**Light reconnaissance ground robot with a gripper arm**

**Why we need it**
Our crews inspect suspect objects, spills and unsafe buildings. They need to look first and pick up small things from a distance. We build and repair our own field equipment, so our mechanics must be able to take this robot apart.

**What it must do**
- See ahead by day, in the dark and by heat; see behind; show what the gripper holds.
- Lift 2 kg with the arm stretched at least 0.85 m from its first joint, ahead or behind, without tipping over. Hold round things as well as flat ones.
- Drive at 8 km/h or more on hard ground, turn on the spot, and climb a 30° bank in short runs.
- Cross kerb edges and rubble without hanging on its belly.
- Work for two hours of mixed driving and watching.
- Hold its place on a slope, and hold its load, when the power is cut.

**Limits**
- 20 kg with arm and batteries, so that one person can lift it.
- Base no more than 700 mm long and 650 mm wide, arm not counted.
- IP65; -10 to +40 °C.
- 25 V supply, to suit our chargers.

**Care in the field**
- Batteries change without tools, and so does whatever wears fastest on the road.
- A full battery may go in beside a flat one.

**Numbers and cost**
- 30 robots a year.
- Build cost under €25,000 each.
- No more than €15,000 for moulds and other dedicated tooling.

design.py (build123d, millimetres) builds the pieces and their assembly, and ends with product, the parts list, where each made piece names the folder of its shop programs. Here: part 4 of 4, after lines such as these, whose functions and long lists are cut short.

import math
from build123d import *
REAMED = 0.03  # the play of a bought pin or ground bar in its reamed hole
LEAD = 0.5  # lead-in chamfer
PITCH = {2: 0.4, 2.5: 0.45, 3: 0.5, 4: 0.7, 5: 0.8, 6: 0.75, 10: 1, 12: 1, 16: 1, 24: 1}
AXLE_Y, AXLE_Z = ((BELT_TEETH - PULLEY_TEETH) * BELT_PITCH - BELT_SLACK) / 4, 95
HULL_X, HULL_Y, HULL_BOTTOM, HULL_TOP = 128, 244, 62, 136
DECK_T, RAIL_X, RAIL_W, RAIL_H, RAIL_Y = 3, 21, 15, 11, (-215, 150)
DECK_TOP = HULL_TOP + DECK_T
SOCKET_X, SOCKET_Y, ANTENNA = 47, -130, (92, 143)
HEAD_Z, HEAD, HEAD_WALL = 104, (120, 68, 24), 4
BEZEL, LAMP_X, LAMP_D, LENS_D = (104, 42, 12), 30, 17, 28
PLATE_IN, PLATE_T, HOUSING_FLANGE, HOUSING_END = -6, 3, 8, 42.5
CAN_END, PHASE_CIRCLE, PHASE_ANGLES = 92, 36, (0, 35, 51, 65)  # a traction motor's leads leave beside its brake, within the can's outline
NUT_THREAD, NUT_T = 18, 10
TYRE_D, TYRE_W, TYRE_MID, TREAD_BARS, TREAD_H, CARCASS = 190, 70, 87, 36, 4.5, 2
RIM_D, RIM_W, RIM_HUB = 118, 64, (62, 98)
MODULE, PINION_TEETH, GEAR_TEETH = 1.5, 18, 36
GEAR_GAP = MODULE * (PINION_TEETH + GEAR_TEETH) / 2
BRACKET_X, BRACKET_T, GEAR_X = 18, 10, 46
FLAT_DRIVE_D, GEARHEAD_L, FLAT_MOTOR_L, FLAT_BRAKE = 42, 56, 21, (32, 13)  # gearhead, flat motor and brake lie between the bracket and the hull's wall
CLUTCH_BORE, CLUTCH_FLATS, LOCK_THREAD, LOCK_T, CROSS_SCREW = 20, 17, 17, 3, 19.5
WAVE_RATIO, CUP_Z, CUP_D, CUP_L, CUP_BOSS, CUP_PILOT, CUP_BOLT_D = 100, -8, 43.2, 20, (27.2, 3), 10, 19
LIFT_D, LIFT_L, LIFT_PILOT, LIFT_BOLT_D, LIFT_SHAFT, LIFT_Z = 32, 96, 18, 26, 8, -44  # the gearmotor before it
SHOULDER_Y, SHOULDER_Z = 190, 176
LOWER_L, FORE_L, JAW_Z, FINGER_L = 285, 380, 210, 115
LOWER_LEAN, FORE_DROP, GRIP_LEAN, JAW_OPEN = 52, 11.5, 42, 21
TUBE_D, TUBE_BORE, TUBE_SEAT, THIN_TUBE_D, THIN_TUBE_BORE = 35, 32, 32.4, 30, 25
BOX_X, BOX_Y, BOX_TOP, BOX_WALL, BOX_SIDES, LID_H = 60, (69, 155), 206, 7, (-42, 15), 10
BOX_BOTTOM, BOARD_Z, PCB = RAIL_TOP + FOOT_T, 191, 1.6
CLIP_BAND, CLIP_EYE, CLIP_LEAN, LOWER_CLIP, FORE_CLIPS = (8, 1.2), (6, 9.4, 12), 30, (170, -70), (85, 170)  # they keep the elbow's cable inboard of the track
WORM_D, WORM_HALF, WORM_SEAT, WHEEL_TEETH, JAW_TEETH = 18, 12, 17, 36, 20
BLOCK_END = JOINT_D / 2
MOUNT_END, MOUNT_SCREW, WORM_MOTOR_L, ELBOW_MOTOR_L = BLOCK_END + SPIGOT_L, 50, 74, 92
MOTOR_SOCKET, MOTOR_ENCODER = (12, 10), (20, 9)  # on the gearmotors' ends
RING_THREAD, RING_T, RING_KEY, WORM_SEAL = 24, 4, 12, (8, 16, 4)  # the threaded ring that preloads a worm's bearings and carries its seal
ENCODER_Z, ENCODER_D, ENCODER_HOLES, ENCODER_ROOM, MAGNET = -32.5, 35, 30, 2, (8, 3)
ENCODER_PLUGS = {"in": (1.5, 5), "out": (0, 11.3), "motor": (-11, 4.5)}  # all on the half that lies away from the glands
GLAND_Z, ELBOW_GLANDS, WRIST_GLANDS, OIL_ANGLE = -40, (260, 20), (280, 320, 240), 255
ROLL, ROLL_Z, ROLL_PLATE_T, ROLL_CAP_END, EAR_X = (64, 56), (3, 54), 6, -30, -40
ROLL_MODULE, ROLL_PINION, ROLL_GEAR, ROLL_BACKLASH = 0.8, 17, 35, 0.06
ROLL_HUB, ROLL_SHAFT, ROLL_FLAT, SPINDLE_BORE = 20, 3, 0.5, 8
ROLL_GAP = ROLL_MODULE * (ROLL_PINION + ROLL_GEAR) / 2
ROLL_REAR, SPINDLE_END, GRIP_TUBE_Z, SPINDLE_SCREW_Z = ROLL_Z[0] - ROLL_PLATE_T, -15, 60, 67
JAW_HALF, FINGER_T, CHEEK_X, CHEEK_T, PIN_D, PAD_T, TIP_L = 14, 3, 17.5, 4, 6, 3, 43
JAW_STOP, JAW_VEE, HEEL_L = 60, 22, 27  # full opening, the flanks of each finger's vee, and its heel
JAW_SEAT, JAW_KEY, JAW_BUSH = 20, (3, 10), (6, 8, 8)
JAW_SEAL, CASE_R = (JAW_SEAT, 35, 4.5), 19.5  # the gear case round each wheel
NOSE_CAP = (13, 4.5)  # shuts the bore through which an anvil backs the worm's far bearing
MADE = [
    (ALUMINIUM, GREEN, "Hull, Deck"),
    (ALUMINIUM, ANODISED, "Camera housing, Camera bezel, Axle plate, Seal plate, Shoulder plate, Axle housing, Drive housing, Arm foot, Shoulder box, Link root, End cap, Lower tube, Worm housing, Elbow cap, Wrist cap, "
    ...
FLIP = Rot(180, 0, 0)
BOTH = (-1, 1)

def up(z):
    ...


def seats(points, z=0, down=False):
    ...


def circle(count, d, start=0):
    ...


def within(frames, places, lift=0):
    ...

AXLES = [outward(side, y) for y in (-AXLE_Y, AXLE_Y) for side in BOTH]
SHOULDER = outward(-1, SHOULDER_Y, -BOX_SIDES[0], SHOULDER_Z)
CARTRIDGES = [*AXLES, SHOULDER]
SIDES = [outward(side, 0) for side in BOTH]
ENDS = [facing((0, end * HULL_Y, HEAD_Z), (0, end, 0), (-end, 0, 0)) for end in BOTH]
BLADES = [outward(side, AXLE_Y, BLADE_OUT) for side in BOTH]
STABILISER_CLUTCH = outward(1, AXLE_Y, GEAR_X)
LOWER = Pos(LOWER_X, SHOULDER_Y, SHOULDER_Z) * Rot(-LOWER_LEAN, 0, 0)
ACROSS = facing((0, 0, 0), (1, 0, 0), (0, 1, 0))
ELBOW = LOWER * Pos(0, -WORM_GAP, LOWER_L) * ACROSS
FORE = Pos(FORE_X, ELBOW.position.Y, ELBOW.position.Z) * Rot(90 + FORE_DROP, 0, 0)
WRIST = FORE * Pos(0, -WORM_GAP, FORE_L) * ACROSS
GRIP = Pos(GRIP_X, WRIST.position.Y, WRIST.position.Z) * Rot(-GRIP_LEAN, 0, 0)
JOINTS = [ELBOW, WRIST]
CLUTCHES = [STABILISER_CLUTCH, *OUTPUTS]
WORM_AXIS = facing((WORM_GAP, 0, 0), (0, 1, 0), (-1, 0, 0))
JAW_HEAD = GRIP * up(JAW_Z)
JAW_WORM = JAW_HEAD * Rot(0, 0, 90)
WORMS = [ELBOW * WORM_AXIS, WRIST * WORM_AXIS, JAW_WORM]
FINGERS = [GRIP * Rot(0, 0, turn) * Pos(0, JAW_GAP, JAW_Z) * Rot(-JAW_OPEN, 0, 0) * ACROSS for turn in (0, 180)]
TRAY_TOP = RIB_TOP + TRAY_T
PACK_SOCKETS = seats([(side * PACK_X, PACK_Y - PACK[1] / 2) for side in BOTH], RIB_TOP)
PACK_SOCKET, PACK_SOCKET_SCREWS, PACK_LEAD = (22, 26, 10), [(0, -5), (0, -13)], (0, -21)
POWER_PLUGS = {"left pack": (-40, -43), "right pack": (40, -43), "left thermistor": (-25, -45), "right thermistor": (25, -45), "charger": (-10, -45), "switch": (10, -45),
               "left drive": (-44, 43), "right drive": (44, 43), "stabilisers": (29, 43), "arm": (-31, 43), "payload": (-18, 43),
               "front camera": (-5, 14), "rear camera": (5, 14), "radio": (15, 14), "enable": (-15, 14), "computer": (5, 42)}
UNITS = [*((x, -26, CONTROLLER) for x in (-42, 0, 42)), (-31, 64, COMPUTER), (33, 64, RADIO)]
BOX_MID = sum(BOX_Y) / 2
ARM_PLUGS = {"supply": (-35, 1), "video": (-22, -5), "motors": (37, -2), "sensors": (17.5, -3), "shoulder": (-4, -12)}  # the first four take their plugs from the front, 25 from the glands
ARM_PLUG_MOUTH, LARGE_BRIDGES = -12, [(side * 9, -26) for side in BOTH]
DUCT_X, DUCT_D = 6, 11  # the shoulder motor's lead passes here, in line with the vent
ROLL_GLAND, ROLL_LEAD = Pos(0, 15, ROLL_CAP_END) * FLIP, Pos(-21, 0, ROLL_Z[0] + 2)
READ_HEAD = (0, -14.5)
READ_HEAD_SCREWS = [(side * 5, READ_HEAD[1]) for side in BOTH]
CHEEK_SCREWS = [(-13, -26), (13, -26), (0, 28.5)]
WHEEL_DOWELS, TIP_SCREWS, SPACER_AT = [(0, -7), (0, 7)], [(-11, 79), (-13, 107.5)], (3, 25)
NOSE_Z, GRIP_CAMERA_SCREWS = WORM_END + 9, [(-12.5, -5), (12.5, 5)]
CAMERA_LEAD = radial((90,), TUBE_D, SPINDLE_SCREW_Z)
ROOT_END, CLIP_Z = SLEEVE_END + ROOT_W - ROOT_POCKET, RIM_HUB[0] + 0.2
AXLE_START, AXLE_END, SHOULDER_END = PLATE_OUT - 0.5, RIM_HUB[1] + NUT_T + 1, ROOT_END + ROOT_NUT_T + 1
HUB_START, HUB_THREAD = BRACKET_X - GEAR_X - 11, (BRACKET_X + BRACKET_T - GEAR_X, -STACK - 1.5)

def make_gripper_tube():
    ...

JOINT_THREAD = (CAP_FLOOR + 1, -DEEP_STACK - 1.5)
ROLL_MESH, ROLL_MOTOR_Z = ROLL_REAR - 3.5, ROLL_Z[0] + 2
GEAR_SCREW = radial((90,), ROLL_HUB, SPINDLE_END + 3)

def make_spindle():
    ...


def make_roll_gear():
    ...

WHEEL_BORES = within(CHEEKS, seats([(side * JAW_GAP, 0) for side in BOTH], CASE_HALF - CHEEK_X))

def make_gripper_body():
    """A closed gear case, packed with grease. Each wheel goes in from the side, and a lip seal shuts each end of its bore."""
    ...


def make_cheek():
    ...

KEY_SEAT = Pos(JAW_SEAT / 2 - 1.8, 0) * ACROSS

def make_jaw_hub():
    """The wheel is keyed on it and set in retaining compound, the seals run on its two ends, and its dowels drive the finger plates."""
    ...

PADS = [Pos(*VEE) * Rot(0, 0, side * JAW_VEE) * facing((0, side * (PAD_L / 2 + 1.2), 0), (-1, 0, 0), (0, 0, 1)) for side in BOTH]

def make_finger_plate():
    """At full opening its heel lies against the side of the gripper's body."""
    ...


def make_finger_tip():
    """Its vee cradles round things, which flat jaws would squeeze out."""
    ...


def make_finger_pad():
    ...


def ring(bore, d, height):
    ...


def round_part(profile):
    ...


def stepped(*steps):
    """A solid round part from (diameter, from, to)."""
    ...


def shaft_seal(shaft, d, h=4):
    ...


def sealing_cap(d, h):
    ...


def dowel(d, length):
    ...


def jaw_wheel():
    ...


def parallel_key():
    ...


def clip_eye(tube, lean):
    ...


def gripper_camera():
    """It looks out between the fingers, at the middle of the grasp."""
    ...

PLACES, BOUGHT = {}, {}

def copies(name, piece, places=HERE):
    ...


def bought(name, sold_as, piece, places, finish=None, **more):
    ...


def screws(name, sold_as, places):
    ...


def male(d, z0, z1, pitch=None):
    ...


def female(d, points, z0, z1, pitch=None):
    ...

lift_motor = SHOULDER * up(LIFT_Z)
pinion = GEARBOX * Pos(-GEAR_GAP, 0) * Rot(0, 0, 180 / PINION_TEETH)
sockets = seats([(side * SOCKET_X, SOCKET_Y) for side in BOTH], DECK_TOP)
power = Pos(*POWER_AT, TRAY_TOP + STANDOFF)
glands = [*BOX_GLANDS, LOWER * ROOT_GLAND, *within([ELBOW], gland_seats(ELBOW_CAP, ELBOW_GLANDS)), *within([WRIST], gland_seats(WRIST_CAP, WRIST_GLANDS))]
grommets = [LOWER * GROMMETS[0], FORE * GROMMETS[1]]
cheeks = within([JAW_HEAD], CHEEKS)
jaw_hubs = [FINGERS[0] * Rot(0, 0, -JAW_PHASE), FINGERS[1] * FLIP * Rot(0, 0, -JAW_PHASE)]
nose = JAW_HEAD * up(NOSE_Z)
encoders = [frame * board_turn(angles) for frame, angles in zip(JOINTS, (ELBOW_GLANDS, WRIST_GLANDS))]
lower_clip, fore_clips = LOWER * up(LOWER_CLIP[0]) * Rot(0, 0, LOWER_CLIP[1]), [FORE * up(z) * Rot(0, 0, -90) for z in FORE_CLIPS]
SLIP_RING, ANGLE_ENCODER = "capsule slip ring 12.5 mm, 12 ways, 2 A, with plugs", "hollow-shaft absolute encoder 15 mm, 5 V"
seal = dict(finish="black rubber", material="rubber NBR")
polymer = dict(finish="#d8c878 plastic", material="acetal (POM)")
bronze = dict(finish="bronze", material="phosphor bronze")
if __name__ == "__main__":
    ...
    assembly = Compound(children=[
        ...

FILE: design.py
        *screws("Read head screw", "ISO4762 M2x8", within([GRIP], seats(READ_HEAD_SCREWS, ROLL_MOTOR_Z - 5, down=True))),  # Read head screw
        *copies("Roll gear", make_roll_gear(), [GRIP * up(ROLL_MESH)]),  # Roll gear
        *screws("Gear screw", "ISO7380 M3x6", within([GRIP], GEAR_SCREW)),  # Gear screw
        *copies("Spindle", make_spindle(), [GRIP]),  # Spindle
        *bought("Slip ring", SLIP_RING, round_part([(0, 0), (12.5, 0), (12.5, 11), (6.1, 11), (6.1, 5), (0, 5)]), [GRIP * up(ROLL_CAP_END + 3)], "black plastic", grams=5),  # Slip ring
        *bought("Slip ring rotor", SLIP_RING, stepped((5.95, 5, 19)), [GRIP * up(ROLL_CAP_END + 3)], "black plastic", grams=1),  # Slip ring rotor
        # The soft sleeve drives the rotor and lets it float; it pulls out when the cap comes off
        *bought("Rotor sleeve", "silicone tube 6x8, 5 long", ring(5.8, SPINDLE_BORE, 5), [GRIP * up(SPINDLE_END + 1)], "white plastic", material="silicone"),  # Rotor sleeve
        *copies("Gripper tube", make_gripper_tube(), [GRIP]),  # Gripper tube
        *bought("Camera grommet", "sealing grommet for a 6 mm hole and a 2 mm cable", round_part([(3, -6.3), (6, -6.3), (6, 0), (9, 0), (9, 1.5, LEAD), (3, 1.5)]), within([GRIP], CAMERA_LEAD), **seal),  # Camera grommet
        *copies("Gripper body", make_gripper_body(), [JAW_HEAD]),  # Gripper body
        *copies("Cheek", make_cheek(), cheeks),  # Cheek
        *screws("Cheek screw", "ISO7380 M3x10", within(cheeks, seats(CHEEK_SCREWS, CHEEK_T))),  # Cheek screw
        *bought("Jaw pin", "ISO2338 6x45", dowel(PIN_D, 45), within(FINGERS, [up(-22.5)])),  # Jaw pin
        *copies("Jaw hub", make_jaw_hub(), jaw_hubs),  # Jaw hub
        *bought("Jaw key", "parallel key DIN 6885 A 3x3x10", parallel_key(), within(jaw_hubs, [KEY_SEAT]), "steel", material="steel C45"),  # Jaw key
        *bought("Jaw wheel", "throated worm wheel, module 1.5, 20 teeth, CuSn12Ni, finish-bored by its maker", jaw_wheel(), jaw_hubs, **bronze),  # Jaw wheel
        *bought("Jaw seal", "shaft seal 20x35x4.5 with dust lip", shaft_seal(*JAW_SEAL), within([JAW_HEAD], WHEEL_BORES, -JAW_SEAL[2]), **seal),  # Jaw seal
        *bought("Jaw bush", "polymer bush 6x8x8", ring(PIN_D + REAMED, JAW_BUSH[1] + REAMED, JAW_BUSH[2]), within(jaw_hubs, [up(JAW_HALF - JAW_BUSH[2]), up(-JAW_HALF)]), **polymer),  # Jaw bush
        *copies("Finger plate", make_finger_plate(), within(FINGERS, [up(JAW_HALF), up(-JAW_HALF - FINGER_T)])),  # Finger plate
        *bought("Finger spacer", "round spacer M3, 8 x 28", ring(3, 8, 2 * JAW_HALF), within(FINGERS, seats([SPACER_AT], -JAW_HALF)), "stainless steel", material="aluminium 6061-T6", threads=female(3, [(0, 0)], 0, 2 * JAW_HALF)),  # Finger spacer
        *copies("Finger tip", make_finger_tip(), FINGERS),  # Finger tip
        *copies("Finger pad", make_finger_pad(), within(FINGERS, PADS)),  # Finger pad
        *screws("Finger screw", "ISO7380 M3x8", within(FINGERS, [seat for down in (False, True) for seat in seats([*TIP_SCREWS, SPACER_AT], (JAW_HALF + FINGER_T) * (1 - 2 * down), down)])),  # Finger screw
        *bought("Wheel dowel", "ISO2338 3x8", dowel(3, 8), within(FINGERS, [seat * up(-8) for down in (False, True) for seat in seats(WHEEL_DOWELS, (JAW_HALF + FINGER_T) * (1 - 2 * down), down)])),  # Wheel dowel
        *bought("Nose cap", "sealing cap 13x4.5", sealing_cap(*NOSE_CAP), [nose * up(-NOSE_CAP[1])], **seal),  # Nose cap
        *bought("Gripper camera", "sealed camera 12 V 0.5 W, composite video", gripper_camera(), [nose], "black plastic", grams=10),  # Gripper camera
        *screws("Gripper camera screw", "ISO4762 M2.5x6", within([nose], seats(GRIP_CAMERA_SCREWS, 2))),  # Gripper camera screw
    ])

    # ------------------------------------------------------------ product

    def c(names, k=0, of=1):
        """The copies of these pieces that belong to the k-th of so many like sets."""
        return [f"{name}-{i + 1}" for name in names.split(", ") for n in [len(PLACES[name]) // of] for i in range(k * n, (k + 1) * n)]

    def some(name, first, last=None):
        return [f"{name}-{i}" for i in range(first, (last or first) + 1)]

    def place(copy):
        name, number = copy.rsplit("-", 1)
        return PLACES[name][int(number) - 1]

    def point(frame, x=0, y=0, z=0):
        return [round(v, 3) for v in (frame * Pos(x, y, z)).position]

    def way(frame, x=0, y=0, z=1):
        return [round(v, 5) for v in ((frame * Pos(x, y, z)).position - frame.position).normalized()]

    def put(names, sign=1, travel=60):
        """Each copy comes in along its own z axis."""
        steps = {}
        for name in names:
            steps.setdefault(tuple(way(place(name), z=sign)), []).append(name)
        return [{"put": together, "from": list(direction), "travel": travel} for direction, together in steps.items()]

    def bring(name, direction, travel=150):
        return [{"put": [name], "from": direction, "travel": travel}]

    def group(name, first, *steps):
        return [{"group": name, "steps": [{"put": first}, *(step for more in steps for step in more)]}]

    def stretched(names):
        return [{"put": [name], "in_place": "opened"} for name in names]

    def bearing(name, i):
        return [f"{name} bearing outer-{i}", f"{name} bearing inner-{i}"]

    def hinge(name, on, moves, frame, span=None, **more):
        return {"name": name, "type": "hinge", "on": on, "moves": moves, "at": point(frame), "axis": way(frame), **({"range": span} if span else {}), **more}

    def pairs(first, second, how):
        return [[a, second[i * len(second) // len(first)], how] for i, a in enumerate(first)]

    pieces = {name: {"folder": name.lower().replace(" ", "_"), "material": material, "finish": finish} for material, finish, names in MADE for name in names.split(", ")} | BOUGHT
    for name in ("Drive axle", "Hollow axle"):
        pieces[name]["threads"] = male(NUT_THREAD, RIM_HUB[1] + 0.5, AXLE_END, 1)
    pieces["Shoulder shaft"]["threads"] = male(NUT_THREAD, ROOT_END + 0.5, SHOULDER_END, 1)
    pieces["Wheel nut"]["threads"] = female(NUT_THREAD, [(0, 0)], 0, NUT_T, 1)
    for name, span in (("Clutch hub", HUB_THREAD), ("Joint shaft", JOINT_THREAD)):
        pieces[name]["threads"] = male(LOCK_THREAD, *span, 1)
    pieces["Clutch nut"]["threads"] = female(LOCK_THREAD, [(0, 0)], -LOCK_T, 4, 1)
    pieces["Bearing ring"]["threads"] = male(RING_THREAD, -BLOCK_END, RING_T - BLOCK_END)
    for name, frame in (("Worm housing", WORM_AXIS), ("Gripper body", Location())):
        pieces[name]["threads"] = [{"male": False, "d": RING_THREAD, "pitch": PITCH[RING_THREAD], "from": point(frame, z=-BLOCK_END), "to": point(frame, z=RING_T + 1.5 - BLOCK_END)}]

    WHEELS = ["front left", "front right", "rear left", "rear right"]
    steels, linings = ([c(name, k, 3) for k in range(3)] for name in ("Clutch plate", "Friction disc"))
    springs = [c(f"{name} spring") for name in ("Stabiliser", "Elbow", "Disc")]
    clutches = [steels[k] + linings[k] + springs[k] + c("Drive pin, Outer plate, Clutch nut", k, 3) for k in range(3)]
    JOINT_CASE = "Worm housing, Joint seal, Output bearing outer, Tail bearing outer, Worm cap, Oil plug, Cap ring, Cap screw, Encoder board, Encoder screw, Joint lid screw, Grommet"
    JOINT_OUTPUT = "Joint shaft, Output bearing inner, Tail bearing inner, Shim, Worm wheel, Encoder magnet, Output dowel, Output screw"
    WORM_CASE, WORM_ROTOR = "Worm bearing outer, Bearing ring, Worm seal, Motor mount, Mount screw, Spigot screw, Tube screw", "Worm, Worm bearing inner"
    worm_motors = [c(f"{name} motor, {name} motor output") for name in ("Elbow", "Worm", "Jaw")]
    neck_screws = [some("Neck screw", *span) for span in ((1, 3), (4, 6), (7, 10))]
    FINGER = "Jaw hub, Jaw key, Jaw wheel, Jaw bush, Finger plate, Finger spacer, Finger tip, Finger pad, Finger screw, Wheel dowel"
    bodies = {
        "hull": ["Hull-1"],
        **{f"{name} wheel": c("Pulley, Pulley clip, Rim, Tyre foam, Tyre, Wheel nut, Nut lock", k, 4) + c("Axle bearing inner, Seal sleeve", k, 5)
           + (c("Drive axle, Traction output", k, 2) if k < 2 else c("Hollow axle, Axle bush, Bore seal", k - 2, 2)) for k, name in enumerate(WHEELS)},
        "stabilisers": c("Cross shaft, Stabiliser gear, Clutch hub, Cross screw, Hub bearing inner, Angle encoder hub, Blade hub, Blade root, Blade, Root screw, Blade screw, Thumb screw") + clutches[0],
        "stabiliser pinion": c("Stabiliser pinion, Stabiliser output"),
        "shoulder rotor": c("Shoulder output, Wave generator, Wave screw"),
        "lower link": c("Shoulder shaft, Flexspline, Cup screw, Bearing spacer, Root nut, Link root, End cap, End cap screw, Lower tube, Lower clip, Elbow cap, Elbow lid")
        + c("Axle bearing inner, Seal sleeve", 4, 5) + c(JOINT_CASE, 0, 2) + c(WORM_CASE, 0, 3) + neck_screws[0] + worm_motors[0][:1] + some("Gland", 3, 5),
        "elbow worm": c(WORM_ROTOR, 0, 3) + worm_motors[0][1:],
        "forearm": c("Forearm hub, Hub cover, Hub cover screw, Forearm tube, Forearm clip, Socket screw, Collar, Forearm sleeve, Wrist cap, Wrist lid, Cable guide, Guide screw") + c(JOINT_OUTPUT, 0, 2) + clutches[1]
        + c(JOINT_CASE, 1, 2) + c(WORM_CASE, 1, 3) + neck_screws[1] + worm_motors[1][:1] + some("Gland", 6, 8),
        "wrist worm": c(WORM_ROTOR, 1, 3) + worm_motors[1][1:],
        "wrist": c("Roll housing, Access plug, Roll plate, Roll cap, Roll screw, Wrist gland, Gland nut, Roll grommet, Roll bearing outer, Roll seal, Roll motor, Roll motor screw, Roll bush, Pinion bridge, Bridge dowel, Bridge screw, "
                   "Roll encoder, Read head screw, Slip ring") + c(JOINT_OUTPUT, 1, 2) + clutches[2],
        "roll pinion": c("Roll pinion, Roll output"),
        "gripper": c("Spindle, Roll gear, Gear screw, Roll bearing inner, Roll encoder ring, Slip ring rotor, Rotor sleeve, Gripper tube, Camera grommet, Gripper body, Jaw seal, Cheek, Cheek screw, Jaw pin, Nose cap, Gripper camera, Gripper camera screw")
        + c(WORM_CASE, 2, 3) + neck_screws[2] + worm_motors[2][:1],
        "jaw worm": c(WORM_ROTOR, 2, 3) + worm_motors[2][1:],
        "far finger": c(FINGER, 0, 2),
        "near finger": c(FINGER, 1, 2),
    }

    shafts = c("Drive axle, Hollow axle, Shoulder shaft")
    plates, housings = c("Axle plate, Seal plate, Shoulder plate"), c("Drive housing, Axle housing")
    # Screws and nuts that are not turned by hand are set in threadlocker, which is not listed
    # Bought seals, bushes and rubber caps are sold oversize and drawn at the size of their seats
    joins = [
        *pairs(c("Axle bearing inner"), shafts, "press"), *pairs(c("Axle seal"), housings, "press"),
        *pairs(c("Axle bush"), c("Hollow axle"), "press"), *pairs(c("Bore seal"), c("Hollow axle"), "press"), *pairs(c("Shaft seal"), c("Seal plate"), "press"), ["Pinion bush-1", "Gearbox bracket-1", "press"],
        *pairs(c("Tyre"), c("Rim"), "glue"), *pairs(c("Lens window"), c("Camera bezel"), "glue"), *pairs(c("Lamp"), c("Camera bezel"), "glue"), *pairs(c("Pack pad"), c("Left hatch, Right hatch"), "glue"),

        ["Hub bearing outer-1", "Gearbox bracket-1", "press"], ["Hub bearing inner-1", "Clutch hub-1", "press"], ["Angle encoder hub-1", "Clutch hub-1", "glue"], ["Stabiliser pinion-1", "Stabiliser output-1", "glue"],
        *pairs(c("Foot dowel"), c("Deck"), "press"), *pairs(c("Bracket dowel"), c("Hull"), "press"), ["Heat pad-1", "Shoulder box-1", "glue"],
        *([lining, steels[k][(i + 1) // 2], "glue"] for k in range(3) for i, lining in enumerate(linings[k])), *pairs(c("Output dowel"), c("Joint shaft"), "press"),
        *pairs(c("Drive pin")[:4], c("Stabiliser gear"), "glue"), *pairs(c("Drive pin")[4:], c("Worm wheel"), "press"),  # retaining compound in the hardened gear
        *pairs(c("Joint seal"), c("Worm housing"), "press"), *pairs(c("Worm cap"), c("Worm housing"), "press"), *pairs(c("Output bearing outer"), c("Worm housing"), "press"),
        *pairs(c("Tail bearing outer"), c("Elbow cap, Wrist cap"), "press"), *pairs(c("Encoder magnet"), c("Joint shaft"), "glue"),
        *pairs(c("Worm bearing inner"), c("Worm"), "press"), *pairs(c("Worm bearing outer")[1::2], c("Worm housing, Gripper body"), "glue"),  # the far one is set in retaining compound
        *pairs(c("Worm seal"), c("Bearing ring"), "press"), *pairs(c("Jaw seal, Nose cap"), c("Gripper body"), "press"), ["Roll seal-1", "Roll housing-1", "press"],
        ["Lower clip-1", "Lower tube-1", "clamp"], *pairs(c("Forearm clip"), c("Forearm tube"), "clamp"),
        *pairs(c("Grommet, Camera grommet, Roll grommet"), c("Lower tube, Forearm sleeve, Gripper tube, Roll plate"), "glue"),
        ["Lower tube-1", "Link root-1", "glue"], ["Forearm tube-1", "Forearm hub-1", "glue"], ["Collar-1", "Forearm tube-1", "glue"], ["Forearm sleeve-1", "Collar-1", "glue"], ["Gripper tube-1", "Spindle-1", "glue"],
        *pairs(c("Access plug"), c("Roll housing"), "press"), *pairs(c("Roll bearing outer"), c("Roll plate, Roll housing"), "press"), *pairs(["Roll bearing inner-2", "Roll encoder ring-1"], ["Spindle-1"], "glue"),
        *pairs(c("Roll bush"), c("Roll plate, Pinion bridge"), "press"), *pairs(c("Bridge dowel"), c("Roll plate"), "press"),
        ["Slip ring-1", "Roll cap-1", "glue"], ["Rotor sleeve-1", "Slip ring rotor-1", "press"], ["Rotor sleeve-1", "Spindle-1", "press"],
        *(pair for cheek in c("Cheek") for pair in pairs(c("Jaw pin"), [cheek], "press")), *(pair for name in ("Jaw bush", "Wheel dowel") for pair in pairs(c(name), c("Jaw hub"), "press")),
        *pairs(c("Jaw wheel"), c("Jaw hub"), "glue"), *pairs(c("Finger pad"), c("Finger tip"), "glue"),
        *pairs(housings, plates, "glue"), *pairs(c("Seal sleeve"), shafts, "glue"), *pairs(c("Camera bezel"), c("Camera housing"), "glue"), ["Motor cover-1", "Shoulder box-1", "glue"], ["Roll housing-1", "Joint shaft-2", "glue"],
        *pairs(c("Lower tube, Forearm sleeve, Gripper tube"), c("Worm housing, Gripper body"), "glue"), *pairs(c("Elbow lid, Wrist lid, End cap"), c("Elbow cap, Wrist cap, Link root"), "glue"), *pairs(c("Roll housing, Roll cap"), c("Roll plate"), "glue"),
        *pairs(c("Bearing ring"), c("Worm housing, Gripper body"), "glue"), ["Seal sleeve-5", "Link root-1", "glue"],
    ]

    X, Y, Z = [1, 0, 0], [0, 1, 0], [0, 0, 1]

    def housed(k, onto_axle):
        """An axle in its bearings and housing."""
        return [*group(f"axle {k}", [shafts[k]], onto_axle, put(bearing("Axle", 2 * k + 2), 1, 110)),
                *group(f"cartridge {k}", [housings[k]], put(c("Axle seal", k, 5), -1), bring(f"@axle {k}", way(CARTRIDGES[k], z=-1)), put(c("Seal sleeve", k, 5), 1, 90))]

    def cartridge(k):
        """The plate with its gearmotor or shaft seal goes in first."""
        out, motor = way(AXLES[k]), c("Traction motor, Traction output", k, 2) if k < 2 else None
        bushes = [] if motor else put(some("Axle bush", 2 * k - 3), -1) + put(some("Axle bush", 2 * k - 2)) + put(c("Bore seal", k - 2, 2), -1)
        inside = put([plates[k]]) + put(c("Motor screw", k, 3)) if motor else put(c("Shaft seal", k - 2, 2), -1)
        return [*housed(k, bushes + put(bearing("Axle", 2 * k + 1), -1)), *group(f"plate {k}", motor or [plates[k]], inside, stretched(c("Plate ring", k, 5))),
                *bring(f"@plate {k}", out), *bring(f"@cartridge {k}", out), *put(c("Flange screw", k, 5), 1, 130)]

    def shoulder():
        """The flexspline goes in from the left on its shaft; the circular spline, and then the wave generator on its gearmotor, from the right."""
        return [*housed(4, put(bearing("Axle", 9), 1, 110) + put(c("Bearing spacer"), 1, 110)),
                *group("shoulder plate", plates[4:], stretched(c("Plate ring", 4, 5))),
                *group("shoulder output", ["@cartridge 4"], bring("@shoulder plate", X, 60), put(c("Flexspline"), -1), put(c("Cup screw"))),
                *group("lift motor", c("Shoulder motor, Shoulder output"), put(c("Motor flange")), put(c("Lift screw")), put(c("Wave generator")), put(c("Wave screw"))),
                *bring("@shoulder output", way(SHOULDER)), *put(c("Flange screw", 4, 5), 1, 130), *put(c("Circular spline"), -1), *bring("@lift motor", X), *put(c("Spline screw"), 1, 130)]

    def clutch(k, wheel):
        """Each plate comes with its linings on, and the wheel with its pins in."""
        lined = [step for i, plate in enumerate(steels[k]) for step in group(f"lined plate {k} {i}", [plate], *(put([name], (-1, 1)[j % 2]) for j, name in enumerate(linings[k]) if (j + 1) // 2 == i))]
        pack = [f"@lined plate {k} 0", f"@pinned wheel {k}", f"@lined plate {k} 1", f"Outer plate-{k + 1}", f"@lined plate {k} 2"]
        stack = [*(pack if k else pack[::-1]), *springs[k], *c("Clutch nut", k, 3)]
        return lined + group(f"pinned wheel {k}", [wheel], put(c("Drive pin", k, 3), -1)), [step for name in stack for step in bring(name, way(CLUTCHES[k], z=-1), 70)]

    def worm_drive(k):
        """The worm is screwed in past its wheels with its near bearing; the ring with its seal and the gearmotor on its mount follow."""
        back = way(WORMS[k], z=-1)
        return [*group(f"worm {k}", c("Worm", k, 3), put(bearing("Worm", 2 * k + 1), -1)), *group(f"ring {k}", c("Bearing ring", k, 3), put(c("Worm seal", k, 3))),
                *group(f"worm motor {k}", worm_motors[k], put(c("Motor mount", k, 3)), put(c("Mount screw", k, 3))),
                {"put": [f"@worm {k}"], "from": back, "travel": 100, "lead": math.pi * MODULE, "at": point(WORMS[k])}, *bring(f"@ring {k}", back, 60), *bring(f"@worm motor {k}", back)]

    def worm_joint(k, cap):
        lined, stack = clutch(k + 1, f"Worm wheel-{k + 1}")
        return [*lined, *group(f"joint shaft {k}", c("Joint shaft", k, 2), put(c("Output dowel", k, 2))),
                *group(f"cap {k}", [cap], stretched(c("Cap ring", k, 2)), put(bearing("Tail", k + 1)), put(c("Encoder board", k, 2), -1), put(c("Encoder screw", k, 2)), put(some("Gland", 4 + 2 * k, 5 + 3 * k))),
                *group(f"joint {k}", c("Worm housing", k, 2), put(bearing("Worm", 2 * k + 2), -1, 100), put(c("Joint seal", k, 2), -1, 70), put(bearing("Output", k + 1), -1, 70), bring(f"@joint shaft {k}", X, 70), put(c("Shim", k, 2), -1, 70),
                       stack, put(c("Encoder magnet", k, 2), -1), bring(f"@cap {k}", way(JOINTS[k], z=-1)), put(c("Cap screw", k, 2)), worm_drive(k), put(c("Worm cap, Oil plug", k, 2)))]

    def skid(k):
        return [*group(f"skid {k}", c("Skid", k, 2), put(c("Jack nut", k, 2)), put(c("Jack bolt", k, 2))), *bring(f"@skid {k}", way(SIDES[k]), 140), *put(c("Skid block", k, 2), 1, 140), *put(c("Skid screw", k, 2), 1, 140)]

    def camera_head(k, camera):
        return [*group(f"head {k}", c("Camera housing", k, 2), put([camera], -1), put(c("Camera screw", k, 2)), put(c("Camera bezel", k, 2)), put(c("Bezel screw", k, 2)), put(c("Lamp", k, 2)), put(c("Lens window", k, 2)),
                       put(some("Service socket", 2, 3) if k else ["Service socket-1", "Main switch-1"]), put(c("Camera cord", k, 2), -1)),
                *bring(f"@head {k}", way(ENDS[k])), *put(c("Housing screw", k, 2))]

    def wheel(k):
        return [*group(f"wheel {k}", c("Rim", k, 4), put(c("Tyre foam", k, 4), 1, 80), stretched(c("Tyre", k, 4))), *bring(f"@wheel {k}", way(AXLES[k])),
                *group(f"nut {k}", c("Wheel nut", k, 4), put(c("Nut lock", k, 4))), *bring(f"@nut {k}", way(AXLES[k]))]

    def blade(k):
        return [*group(f"blade {k}", c("Blade root", k, 2), put(c("Blade hub", k, 2), -1), put(c("Root screw", k, 2)), put(c("Blade", k, 2), -1), put(c("Blade screw", k, 2))),
                *bring(f"@blade {k}", way(BLADES[k])), *put(c("Thumb screw", k, 2))]

    def finger(k):
        """The hub goes into the case from the side with its wheel on; the seals follow over its ends, and then the finger's two plates."""
        sides, bushes, dowels, fixing = (c(name, k, 2) for name in ("Finger plate", "Jaw bush", "Wheel dowel", "Finger screw"))
        seals = c("Jaw seal")[1:3] if k == 0 else c("Jaw seal")[::3]
        return [*group(f"hub {k}", c("Jaw hub", k, 2), put(c("Jaw key", k, 2)), put(c("Jaw wheel", k, 2), -1), put(bushes[:1]), put(bushes[1:], -1), put(dowels[:2]), put(dowels[2:])),
                *group(f"finger {k}", sides[1:], put(c("Finger tip, Finger spacer", k, 2)), put(fixing[3:]), put(c("Finger pad", k, 2))),
                *bring(f"@hub {k}", X, 60), *put(seals), *bring(f"@finger {k}", way(FINGERS[k], z=-1), 60), *put(sides[:1]), *put(fixing[:3])]

    along_grip, back_grip = way(GRIP), way(GRIP, z=-1)
    lined, stack = clutch(0, "Stabiliser gear-1")
    order = [
        {"put": ["Hull-1"]},
        *lined, *group("clutch", ["Clutch hub-1"], stack),
        *group("gearbox", ["Gearbox bracket-1"], put(bearing("Hub", 1)), put(c("Pinion bush")), put(c("Stabiliser motor, Stabiliser output"), -1, 120), put(c("Motor screw", 2, 3)), put(c("Stabiliser pinion")), bring("@clutch", X),
               put(c("Angle encoder, Angle encoder hub"), 1, 100), put(c("Angle screw"), 1, 100)),
        *put(c("Bracket dowel"), 1, 90), *bring("@gearbox", Z), *put(c("Bracket screw"), 1, 90),
        *group("tray", ["Tray-1"], put(c("Standoff")), put(c("Power board")), put(c("Board screw", 0, 2)), put(c("Motor controller, Computer, Radio")), put(c("Unit screw"))),
        *bring("@tray", Z), *put(c("Tray screw"), 1, 90), *put(c("Pack socket"), 1, 90), *put(c("Pack socket screw"), 1, 90),
        *(step for k in range(4) for step in cartridge(k)),
        *put(c("Cross shaft"), 1, 600), *put(c("Cross screw")),
        *camera_head(0, "Front camera-1"), *camera_head(1, "Rear camera-1"), *put(c("Bumper")), *put(c("Bumper screw")), *put(c("Corner guard")), *put(c("Guard screw")),
        *group("deck", ["Deck-1"], put(c("Deck cord"), -1), put(c("Deck socket, Foot dowel") + ["Vent-1"])), *bring("@deck", Z), *put(c("Deck screw")),
        *put(c("Battery pack"), 1, 120), *put(c("Hatch gasket")),
        *(step for k, side in enumerate(("Left", "Right")) for step in group(f"hatch {k}", [f"{side} hatch-1"], put(c("Pack pad", k, 2), -1)) + bring(f"@hatch {k}", Z)), *put(c("Hatch latch, Hatch screw")),
        *group("shoulder", ["Shoulder box-1"], shoulder(), put(c("Motor cover"), 1, 100), put(c("Cover screw"), 1, 100), put(some("Gland", 1, 2) + ["Vent-2"])),
        *put(c("Arm foot")), *put(c("Foot screw")), *bring("@shoulder", Z), *put(c("Sealing washer"), 1, 70), *put(c("Box screw"), 1, 70), *put(c("Heat pad")), *put(c("Arm board")), *put(c("Board screw", 1, 2)), *put(c("Box gasket")), *put(c("Box lid")), *put(c("Lid screw")),
        *worm_joint(0, "Elbow cap-1"),
        # The arm's cable is drawn through root and tube before these are joined; its coiled tail reaches out of the tube's mouth, to be plugged into the elbow motor.
        *group("lower link", ["Link root-1"], put(["Gland-3"]), put(c("Lower tube")), put(c("Tube screw", 0, 3)), stretched(["Grommet-1"]), bring("@joint 0", way(LOWER)), put(c("Spigot screw", 0, 3) + neck_screws[0])),
        *bring("@lower link", way(SHOULDER), 200), *put(c("Root nut")), *put(c("End cap")), *put(c("End cap screw")),
        *worm_joint(1, "Wrist cap-1"),
        *group("forearm", ["Forearm hub-1"], put(c("Forearm tube")), put(c("Socket screw")), put(c("Collar")), put(c("Forearm sleeve")), put(c("Tube screw", 1, 3)), stretched(["Grommet-2"]),
               bring("@joint 1", way(FORE)), put(c("Spigot screw", 1, 3) + neck_screws[1]), put(c("Cable guide")), put(c("Guide screw"))),
        *bring("@forearm", X, 300), *put(c("Output screw", 0, 2)), *put(c("Hub cover")), *put(c("Hub cover screw")),
        *group("roll housing", ["Roll housing-1"], put(bearing("Roll", 2)), put(c("Roll seal"))), *bring("@roll housing", X), *put(c("Output screw", 1, 2), 1, 90), *put(c("Access plug")),
        # The nose stays open for the anvil until the worm is pressed into its far bearing.
        *group("jaws", ["Gripper body-1"], put(bearing("Worm", 6), -1, 100), finger(0), finger(1), put(c("Cheek")), put(c("Jaw pin")), put(c("Cheek screw")), worm_drive(2),
               put(c("Nose cap")), put(c("Gripper camera")), put(c("Gripper camera screw"))),
        *group("gripper", ["Spindle-1"], put(c("Gripper tube")), put(c("Tube screw", 2, 3)), put(c("Camera grommet")), bring("@jaws", along_grip), put(c("Spigot screw", 2, 3) + neck_screws[2])),
        *group("bridge", ["Pinion bridge-1"], put(["Roll bush-2"], -1)),
        *group("roll plate", ["Roll plate-1"], put(bearing("Roll", 1), -1), put(c("Bridge dowel") + ["Roll bush-1"], -1), put(c("Roll motor, Roll output"), -1), put(c("Roll motor screw")), put(c("Roll encoder, Roll encoder ring")),
               put(c("Read head screw")), put(c("Roll grommet")), put(c("Roll pinion"), -1), bring("@bridge", back_grip, 30), put(c("Bridge screw"))),
        *bring("@gripper", along_grip), *bring("@roll plate", back_grip, 70), *put(c("Roll gear"), -1, 40), *put(c("Gear screw"), 1, 40),
        *group("roll cap", ["Roll cap-1"], put(c("Slip ring, Slip ring rotor")), put(c("Rotor sleeve")), put(c("Gland nut"), -1), put(c("Wrist gland"))), *bring("@roll cap", back_grip, 40), *put(c("Roll screw"), 1, 40),
        # The lids close once the cables are plugged in.
        *put(c("Elbow lid, Wrist lid")), *put(c("Joint lid screw")), *({"put": [name], "in_place": "tied"} for name in c("Lower clip, Forearm clip")),
        *skid(0), *skid(1), *put(c("Pulley"), 1, 160), *({"put": [name], "in_place": "wound"} for name in c("Track")), *stretched(c("Pulley clip")),
        *(step for k in range(4) for step in wheel(k)), *blade(0), *blade(1),
        *put(c("Antenna")), *put(c("Arm plug, Socket cap")),
    ]

    def on(body, frame, *corners):
        return [(body, (frame * Pos(*corner)).position) for corner in corners]

    def through(body, seat, *heights):
        return on(body, seat, *((0, 0, z) for z in heights))

    def cable(d, corners, bend=4):
        """A cable along a line of corners, each rounded to so many diameters."""
        spots, stations = [spot for _, spot in corners], []
        for k, (body, spot) in enumerate(corners):
            before, after = spot - spots[max(k - 1, 0)], spots[min(k + 1, len(spots) - 1)] - spot
            if before.length and after.length:
                cut = min(bend * d * math.tan(math.radians(before.get_angle(after)) / 2), before.length / (1 + (k > 1)), after.length / (1 + (k < len(spots) - 2)))
                ends = [(spot - before.normalized() * cut, before), (spot + after.normalized() * cut, after)]
            else:
                ends = [(spot, before + after)]
            for at, along in ends:
                if not stations or (at - stations[-1][1]).length > 1:
                    stations.append((body, at, along.normalized()))
        return {"d": d, "finish": "black rubber", "through": [[body, [round(v, 2) for v in at], [round(v, 3) for v in along]] for body, at, along in stations]}

    def in_hull(d, *corners):
        return cable(d, on("hull", Location(), *corners))

    def rise(at, z):
        """Straight up from a plug or terminal."""
        return [at, (*at[:2], z)]

    def arch(d, start, end, z, *between):
        return in_hull(d, *rise(start, z), *((*at, z) for at in between), *rise(end, z)[::-1])

    def cores(d, count, pitch, start, end, z, *between, climb=0):
        """Single cores, side by side along x."""
        shift = lambda at, k: (at[0] + (k - (count - 1) / 2) * pitch, *at[1:])
        return [arch(d, shift(start, k), shift(end, k), z + k * climb, *(shift(at, k) for at in between)) for k in range(count)]

    def plug(name):
        return tuple((power * Pos(*POWER_PLUGS[name], PCB)).position)

    def terminal(k, end, aside=0):
        x, y, (_, length, h) = UNITS[k]
        return x + aside, y + end * (length / 2 - 8), TRAY_TOP + h + 5

    def pack_lead(k, forward=0):
        return tuple((PACK_SOCKETS[k] * Pos(PACK_LEAD[0], PACK_LEAD[1] - forward, PACK_SOCKET[2])).position)

    def feed(name, side, *between):
        """Two cores that go over the relays and up into a deck socket."""
        return cores(2.6, 2, 5, plug(name), (side * SOCKET_X, SOCKET_Y, under_socket), 116.5, *between, climb=-3)

    def phases(side):
        """Three phases and the lead of brake and encoder go over the traction motor and turn into its rear face."""
        face, leads = HULL_X + PLATE_IN - CAN_END, []
        for k, angle in enumerate(PHASE_ANGLES):
            (y, z), lane = circle(1, PHASE_CIRCLE, angle)[0], side * 3.6 * (k - 1.5)
            y, z, x = y - AXLE_Y, z + AXLE_Z, side * 63.5 + lane
            corners = [*rise(terminal(1 + side, 1, 7 * side + lane), 128), (x, -100, 128), (x, y, 133.5), (side * (face - 13), y, 133.5), (side * (face - 13), y, z), (side * face, y, z)]
            leads.append(in_hull(3.2, *corners))
        return leads

    def to_plug(d, seat, name):
        """Stripped cores, from a gland of the shoulder box straight back into their plug."""
        return cable(d, through("hull", seat, -7, -12) + on("hull", arm_board, *((ARM_PLUGS[name][0], ARM_PLUG_MOUTH + y, 3.4) for y in (-5, 3))))

    def in_cap(k, seat, name, z):
        """Stripped cores, side by side, from a gland across the free half of a joint's cap and down into their plug."""
        body, (x, y) = ("lower link", "forearm")[k], ENCODER_PLUGS[name]
        mouth = (encoders[k].inverse() * seat).position
        across_cap = [(*tuple(Vector(mouth.X, mouth.Y).normalized() * r)[:2], height) for r, height in ((12, GLAND_Z), (4, z))]
        return cable(1.2, through(body, seat, -6.5) + on(body, encoders[k], *across_cap, (x, y, z), (x, y, ENCODER_Z - PCB - 3)), bend=3.1)

    arm_board = Pos(0, BOX_MID, BOARD_Z + PCB)
    lower_eye, fore_eyes = lower_clip * clip_eye(TUBE_D, CLIP_LEAN), within(fore_clips, [clip_eye(THIN_TUBE_D, 0)])
    coil = [(*circle(1, 27, 225 + 45 * k)[0], 79 + 0.9 * k) for k in range(24)]
    elbow_glands, wrist_glands = glands[3:5], glands[5:]
    elbow_socket = LOWER_L - MOUNT_END - ELBOW_MOTOR_L - MOTOR_SOCKET[1]
    jaw_encoder = JAW_Z - MOUNT_END - WORM_MOTOR_L - MOTOR_ENCODER[1]
    flat_lead = BRACKET_X - GEARHEAD_L - FLAT_MOTOR_L / 2
    camera_back, port_y, under_socket = HULL_Y - 4, HULL_Y + 5, DECK_TOP - 14
    SIDE_NAMES = ("left", "right")

    # Rails: each 25 V pack has its own 25 A fuse, 35 A relay and rail, in 4 mm2 cores. They meet only through diodes, so packs of any charge go together; the charger feeds both through a 3 A fuse and diodes.
    #   left rail: left controller (15 A fuse, 2.5 mm2) and both deck sockets (10 A fuse, soft switch, 1 mm2); right rail: right controller (15 A fuse, 2.5 mm2) and stabiliser controller (5 A fuse, 0.5 mm2)
    #   each controller (10 A, 25 A peak) drives its motor and brake and reads its encoder; the traction phases are 2.5 mm2, the stabilisers' 0.5 mm2, held to 3.5 A
    #   logic rail, 25 V 2 A, from either pack through the main switch: 12 V 2 A for radio, hull cameras and lamps; 5 V 2 A for computer and stabiliser encoder
    #   the arm board's five bridges drive shoulder, elbow, wrist, roll and jaws, held to 2.7, 2.7, 1.4, 0.3 and 2.4 A, and a transistor lifts the shoulder brake; the first two are cooled by the box, and their fault line drops the brake
    #   on the arm board, 3.3 V 1 A: its controller, and the shoulder, elbow, wrist, roll and jaw encoders; 12 V 1 A: gripper camera
    # The main switch is the stop button. The logic rail behind it holds both relays and the controllers' safe-off inputs, so that one welded contact leaves no track running, and the spring brakes close.
    # The computer switches the precharge on (10 ohms and a resettable fuse a rail) for 0.2 s, closes the relays if both rails have risen, and only then switches arm and payload on.
    # It reads both rails and both packs' thermistors, and commands the controllers and the arm board over CAN.
    # The jaws are homed on their opening stop; when their encoder stands, the bridge falls back to the duty that gives the chosen grip.
    # The arm's 6 mm cable has thin ETFE cores: 0.34 mm2 for elbow, wrist and jaw motors, 0.08 mm2 for the rest, and a 1.1 mm coaxial one for the gripper camera's video.
    # Each length has crimped contacts that pass its glands and then click into keyed housings. Its sheath ends at each gland's nose. A sleeved breakout in the link root feeds the elbow motor; the encoder boards join the lengths beyond.
    cables = [
        *(core for k, name in enumerate(SIDE_NAMES) for core in cores(4, 2, 7.2 * BOTH[k], plug(f"{name} pack"), pack_lead(k), 115, climb=-5)),
        *(arch(2, plug(f"{name} thermistor"), pack_lead(k, 4), 103, (BOTH[k] * 45, -174)) for k, name in enumerate(SIDE_NAMES)),
        *(core for side, name in zip(BOTH, SIDE_NAMES) for core in cores(3.2, 2, 5, plug(f"{name} drive"), terminal(1 + side, -1, 2 * side), 114)), arch(4, plug("stabilisers"), terminal(1, -1, 3), 117),
        *phases(-1), *phases(1),
        in_hull(4, *rise(terminal(1, 1), 118), (0, 122, 118), (flat_lead, 122, 100), (flat_lead, AXLE_Y - GEAR_GAP - FLAT_DRIVE_D / 2, AXLE_Z)),
        arch(2.5, (BRACKET_X - 5, AXLE_Y, AXLE_Z + 13.5), terminal(3, 1, 18), 125),
        # CAN and safe-off run from controller to controller.
        arch(2.5, terminal(3, -1, -20), terminal(0, 1, 6), 121), arch(2.5, terminal(0, -1, 11), terminal(1, -1, -11), 111), arch(2.5, terminal(1, -1, 11), terminal(2, -1, -11), 111),
        arch(2, plug("enable"), terminal(1, -1, -6), 122),
        arch(4, plug("computer"), terminal(3, -1, 8), 127), arch(2.5, plug("radio"), terminal(4, -1, 4), 123), arch(3, terminal(3, -1, 20), terminal(4, -1, -16), 122),
        in_hull(2.5, *rise(terminal(4, 1, 16), 114), *rise((*ANTENNA, DECK_TOP - 8), 114)[::-1]),
        *feed("arm", -1), *feed("payload", 1, (-3, -114)),
        # CAN and video from each deck socket
        *(in_hull(3, *rise(terminal(3, -1, aside), 132.5), (side * 34, -90, 132.5), (side * SOCKET_X, SOCKET_Y + 8, 130)) for side, aside in zip(BOTH, (-12, 14))),
        in_hull(2.5, *rise(plug("switch"), 121), (10, -208, 121), (RAIL_X, -232, 121), (RAIL_X, -port_y - 0.5, 121)),
        in_hull(3, *rise(plug("charger"), 126), (-10, -208, 126), (-RAIL_X, -232, 126), (-RAIL_X, -port_y, 126)),
        in_hull(2.5, *rise(plug("front camera"), HEAD_Z), (4, -175, HEAD_Z), (4, -camera_back, HEAD_Z)),
        in_hull(3, *rise(terminal(3, -1), 132), (-4, -150, 132), (-4, -190, HEAD_Z), (-4, -camera_back, HEAD_Z)),
        in_hull(2.5, *rise(plug("rear camera"), 129), (10, 0, 129), (5, 190, 130), (5, 222, 110), (5, camera_back, 110)),
        in_hull(3, *rise(terminal(3, 1, 10), 126), (-5, 190, 126), (-5, 222, 110), (-5, camera_back, 110)),
        *(in_hull(2.5, *rise(terminal(3, 1, aside), 133), (side * RAIL_X, 200, 133), (side * RAIL_X, 225, 126), (side * RAIL_X, port_y, 126)) for side, aside in zip(BOTH, (-12, 0))),
        *(cable(2, on("hull", end, (side * 12.5, 0, 4), (side * LAMP_X, 0, 4), (side * LAMP_X, 0, HEAD[2]))) for end in ENDS for side in BOTH),
        # Deck to shoulder box, and the shoulder motor
        cable(6, through("hull", sockets[0], 40, 92) + on("hull", Location(), (-38, -30, 205)) + through("hull", glands[0], 50, -7)), to_plug(3, glands[0], "supply"), to_plug(1.1, glands[0], "video"),
        cable(3, on("hull", arm_board, (*ARM_PLUGS["shoulder"], -PCB - 3), (*ARM_PLUGS["shoulder"], SHOULDER_Z - BOARD_Z - PCB - 3)) + on("hull", Location(), (DUCT_X, BOX_Y[1] - 22, SHOULDER_Z))
              + on("hull", SHOULDER, *((r, 0, z) for r, z in ((19, BOX_SIDES[0] - DUCT_X), (19, LIFT_Z - LIFT_L + 26), (LIFT_D / 2, LIFT_Z - LIFT_L + 14)))), bend=3.1),
        # One length runs from the box round the shoulder and through the lower link to the elbow; its tail for the elbow motor is 260 long, and lies coiled in the tube
        to_plug(2.5, glands[1], "motors"), to_plug(2, glands[1], "sensors"),
        cable(6, through("hull", glands[1], -7, 38) + on("hull", Location(), (-74, 34, 212), (-74, 130, 214)) + on("lower link", Location(), (-60, 185, 262), (-49, 232, 246))
              + through("lower link", glands[2], 37, -24) + through("lower link", grommets[0], -23.5, 30) + on("lower link", LOWER, (0, 46, LOWER_L - 22))
              + through("lower link", elbow_glands[1], 40, -6.5), bend=3.1),
        cable(3, on("lower link", LOWER, (-4.5, -1, 52), (-4, 7, 68), (-12, 3, 76), *coil, (-10, -9, 103), (-1, -9, 111), (1, -3, elbow_socket)), bend=5),
        in_cap(0, elbow_glands[1], "in", -47.5), in_cap(0, elbow_glands[0], "out", -49.5),
        # The elbow loop hangs 360 long between a clip on each link, inboard of the track in every pose; then the wrist motor, and the wrist loop
        cable(6, through("lower link", elbow_glands[0], -6.5, 32) + through("lower link", lower_eye, 22, -28) + on("lower link", Location(), (-64, 290, 220), (-46, 358, 192), (-45, 400, 250))
              + on("forearm", Location(), (-56, 384, 315)) + on("forearm", FORE, (2, -34, 42)) + through("forearm", fore_eyes[0], -15) + through("forearm", fore_eyes[1], 12) + on("forearm", FORE, (-10, -26, 225)) + through("forearm", wrist_glands[0], 50, -6.5), bend=7),
        in_cap(1, wrist_glands[0], "in", -48.5), in_cap(1, wrist_glands[1], "motor", -47), in_cap(1, wrist_glands[2], "out", -50.5),
        cable(4, through("forearm", wrist_glands[1], -6.5, 50) + through("forearm", grommets[1], 26, (MOTOR_SOCKET[0] - TUBE_D) / 2)),
        cable(6, through("forearm", wrist_glands[2], -6.5, 38) + on("forearm", Location(), (-62, 62, 226), (-35, 8, 218)) + on("wrist", Location(), (-18, -10, 190), (-22, -66, 170), (32, -54, 166)) + through("wrist", GRIP * ROLL_GLAND, 24, -7), bend=3.2),
        # Roll motor and encoder, slip ring, jaw motor with its encoder, and gripper camera
        cable(2, on("wrist", GRIP, (0, 15, -23), (0, 15, -13.5), (-14, 8, -13), (-21, 0, -8), (-21, 0, 14), (-12, 13, 30), (10, 13, 40), (ROLL_GAP - 3, 7.5, 41))),
        cable(1.5, on("wrist", GRIP, (-21, -1.8, 4), (-21, -1.8, 12), (-16, -12, 14), (-7, READ_HEAD[1], 10))),
        cable(2, on("wrist", GRIP, (0, 14, -23), (0, 11, -20.5), (0, 6.2, -19.5))),
        cable(3, on("gripper", GRIP, (0, -1.4, ROLL_CAP_END + 22), (0, -1.4, jaw_encoder))),
        cable(2, on("gripper", GRIP, (0, 1.6, ROLL_CAP_END + 22), (0, 1.6, SPINDLE_SCREW_Z), (0, 31, SPINDLE_SCREW_Z), (-17, 14, 100), (-23.5, 6, 165), (-23.5, 6, JAW_Z + NOSE_Z + 8), (-8, 2, JAW_Z + NOSE_Z + 8))),
    ]

    across = lambda frame: Location(frame.position) * ACROSS
    product = {
        "name": "Light reconnaissance robot",
        "yearly": 30,
        "pieces": pieces,
        "bodies": bodies,
        "joins": joins,
        "joints": [
            *(hinge(f"{name} wheel", "hull", f"{name} wheel", across(frame * up(TYRE_MID))) for name, frame in zip(WHEELS, AXLES)),
            hinge("stabilisers", "hull", "stabilisers", STABILISER_CLUTCH),
            hinge("stabiliser pinion", "hull", "stabiliser pinion", pinion),
            hinge("shoulder", "hull", "lower link", across(LOWER), [-68, 128]),
            hinge("shoulder rotor", "hull", "shoulder rotor", across(lift_motor)),
            hinge("elbow", "lower link", "forearm", ELBOW, [-283, 17]),
            hinge("elbow worm", "lower link", "elbow worm", WORMS[0]),
            hinge("wrist", "forearm", "wrist", WRIST, [-5, 235]),
            hinge("wrist worm", "forearm", "wrist worm", WORMS[1]),
            hinge("wrist roll", "wrist", "gripper", GRIP),
            hinge("roll pinion", "wrist", "roll pinion", GRIP * Pos(ROLL_GAP, 0)),
            hinge("jaws", "gripper", "far finger", FINGERS[0] * FLIP, [-JAW_OPEN, JAW_STOP - JAW_OPEN]),
            hinge("jaw worm", "gripper", "jaw worm", JAW_WORM),
            hinge("near finger", "gripper", "near finger", FINGERS[1] * FLIP, [-JAW_OPEN, JAW_STOP - JAW_OPEN]),
        ],
        "stops": [{"joint": joint, "at": JAW_STOP - JAW_OPEN, "between": [plate, "Gripper body-1"]} for joint, plate in (("jaws", "Finger plate-1"), ("near finger", "Finger plate-3"))],
        "couples": [
            *({"follows": f"rear {side} wheel", "drive": f"front {side} wheel", "between": [f"Pulley-{k + 3}", f"Pulley-{k + 1}"], "belt": f"Track-{k + 1}"} for k, side in enumerate(("left", "right"))),
            {"follows": "stabiliser pinion", "drive": "stabilisers", "ratio": -GEAR_TEETH / PINION_TEETH, "between": ["Stabiliser pinion-1", "Stabiliser gear-1"]},
            {"follows": "shoulder rotor", "drive": "shoulder", "ratio": -WAVE_RATIO, "between": ["Wave generator-1", "Flexspline-1"], "unit": True},
            {"follows": "elbow worm", "drive": "elbow", "ratio": -WHEEL_TEETH, "between": ["Worm-1", "Worm wheel-1"]},
            {"follows": "wrist worm", "drive": "wrist", "ratio": -WHEEL_TEETH, "between": ["Worm-2", "Worm wheel-2"]},
            {"follows": "roll pinion", "drive": "wrist roll", "ratio": -ROLL_GEAR / ROLL_PINION, "between": ["Roll pinion-1", "Roll gear-1"]},
            {"follows": "jaw worm", "drive": "jaws", "ratio": -JAW_TEETH, "between": ["Worm-3", "Jaw wheel-1"]},
            {"follows": "near finger", "drive": "jaw worm", "ratio": -1 / JAW_TEETH, "between": ["Jaw wheel-2", "Worm-3"]},
        ],
        "drives": [
            *({"joint": f"front {side} wheel", "by": c("Traction motor, Traction output", k, 2), "rated": 5.5, "peak": 14, "speed": 1680, "brake": True} for k, side in enumerate(("left", "right"))),
            {"joint": "stabilisers", "by": c("Stabiliser motor, Stabiliser output"), "rated": 29, "peak": 40, "speed": 32, "brake": True},
            {"joint": "shoulder", "by": c("Shoulder motor, Shoulder output"), "rated": 45, "peak": 60, "speed": 25, "brake": True},  # 0.054 N m at 1.9 A, through 14:1 at 80% and 100:1 at 75%
            # Elbow, wrist and jaws have no brake: their worms (44% efficient) lock themselves at rest, and the 62:1 gearheads behind them hold what shaking lets through.
            {"joint": "elbow", "by": worm_motors[0], "rated": 30, "peak": 36, "speed": 22},
            {"joint": "wrist", "by": worm_motors[1], "rated": 12, "peak": 15, "speed": 22},
            {"joint": "wrist roll", "by": c("Roll motor, Roll output"), "rated": 1.4, "peak": 2.2, "speed": 90},
            {"joint": "jaws", "by": worm_motors[2], "rated": 10, "peak": 20, "speed": 35},  # both fingers together: 107 N at the pads
        ],
        "rolls": {"along": [0, -1, 0], "wheels": [[f"{name} wheel", f"Tyre-{k + 1}"] for k, name in enumerate(WHEELS)]},
        "tools": [{"on": "Gripper body-1", "at": point(GRIP, z=JAW_Z + FINGER_L - TIP_L / 2), "payload_kg": 2}],
        "cables": cables,
        "order": order,
        "show": [
            {"move": {"roll": 400, "stabilisers": -60}, "seconds": 1.2},
            {"move": {"shoulder": 85, "elbow": -112, "wrist": 195, "stabilisers": -105}, "seconds": 1.8},
            {"move": {"shoulder": 105, "elbow": -122, "wrist": 204, "wrist roll": 90, "jaws": 35}, "seconds": 1},
            {"move": {"jaws": -15}, "seconds": 0.7},
            {"move": {"shoulder": 50, "elbow": -70, "wrist": 130, "wrist roll": 180, "stabilisers": 0, "roll": 150}, "seconds": 1.6},
        ],
        "spec": {"grams": 20000, "size": [568, None, None], "volts": 25, "ip": 65},
    }
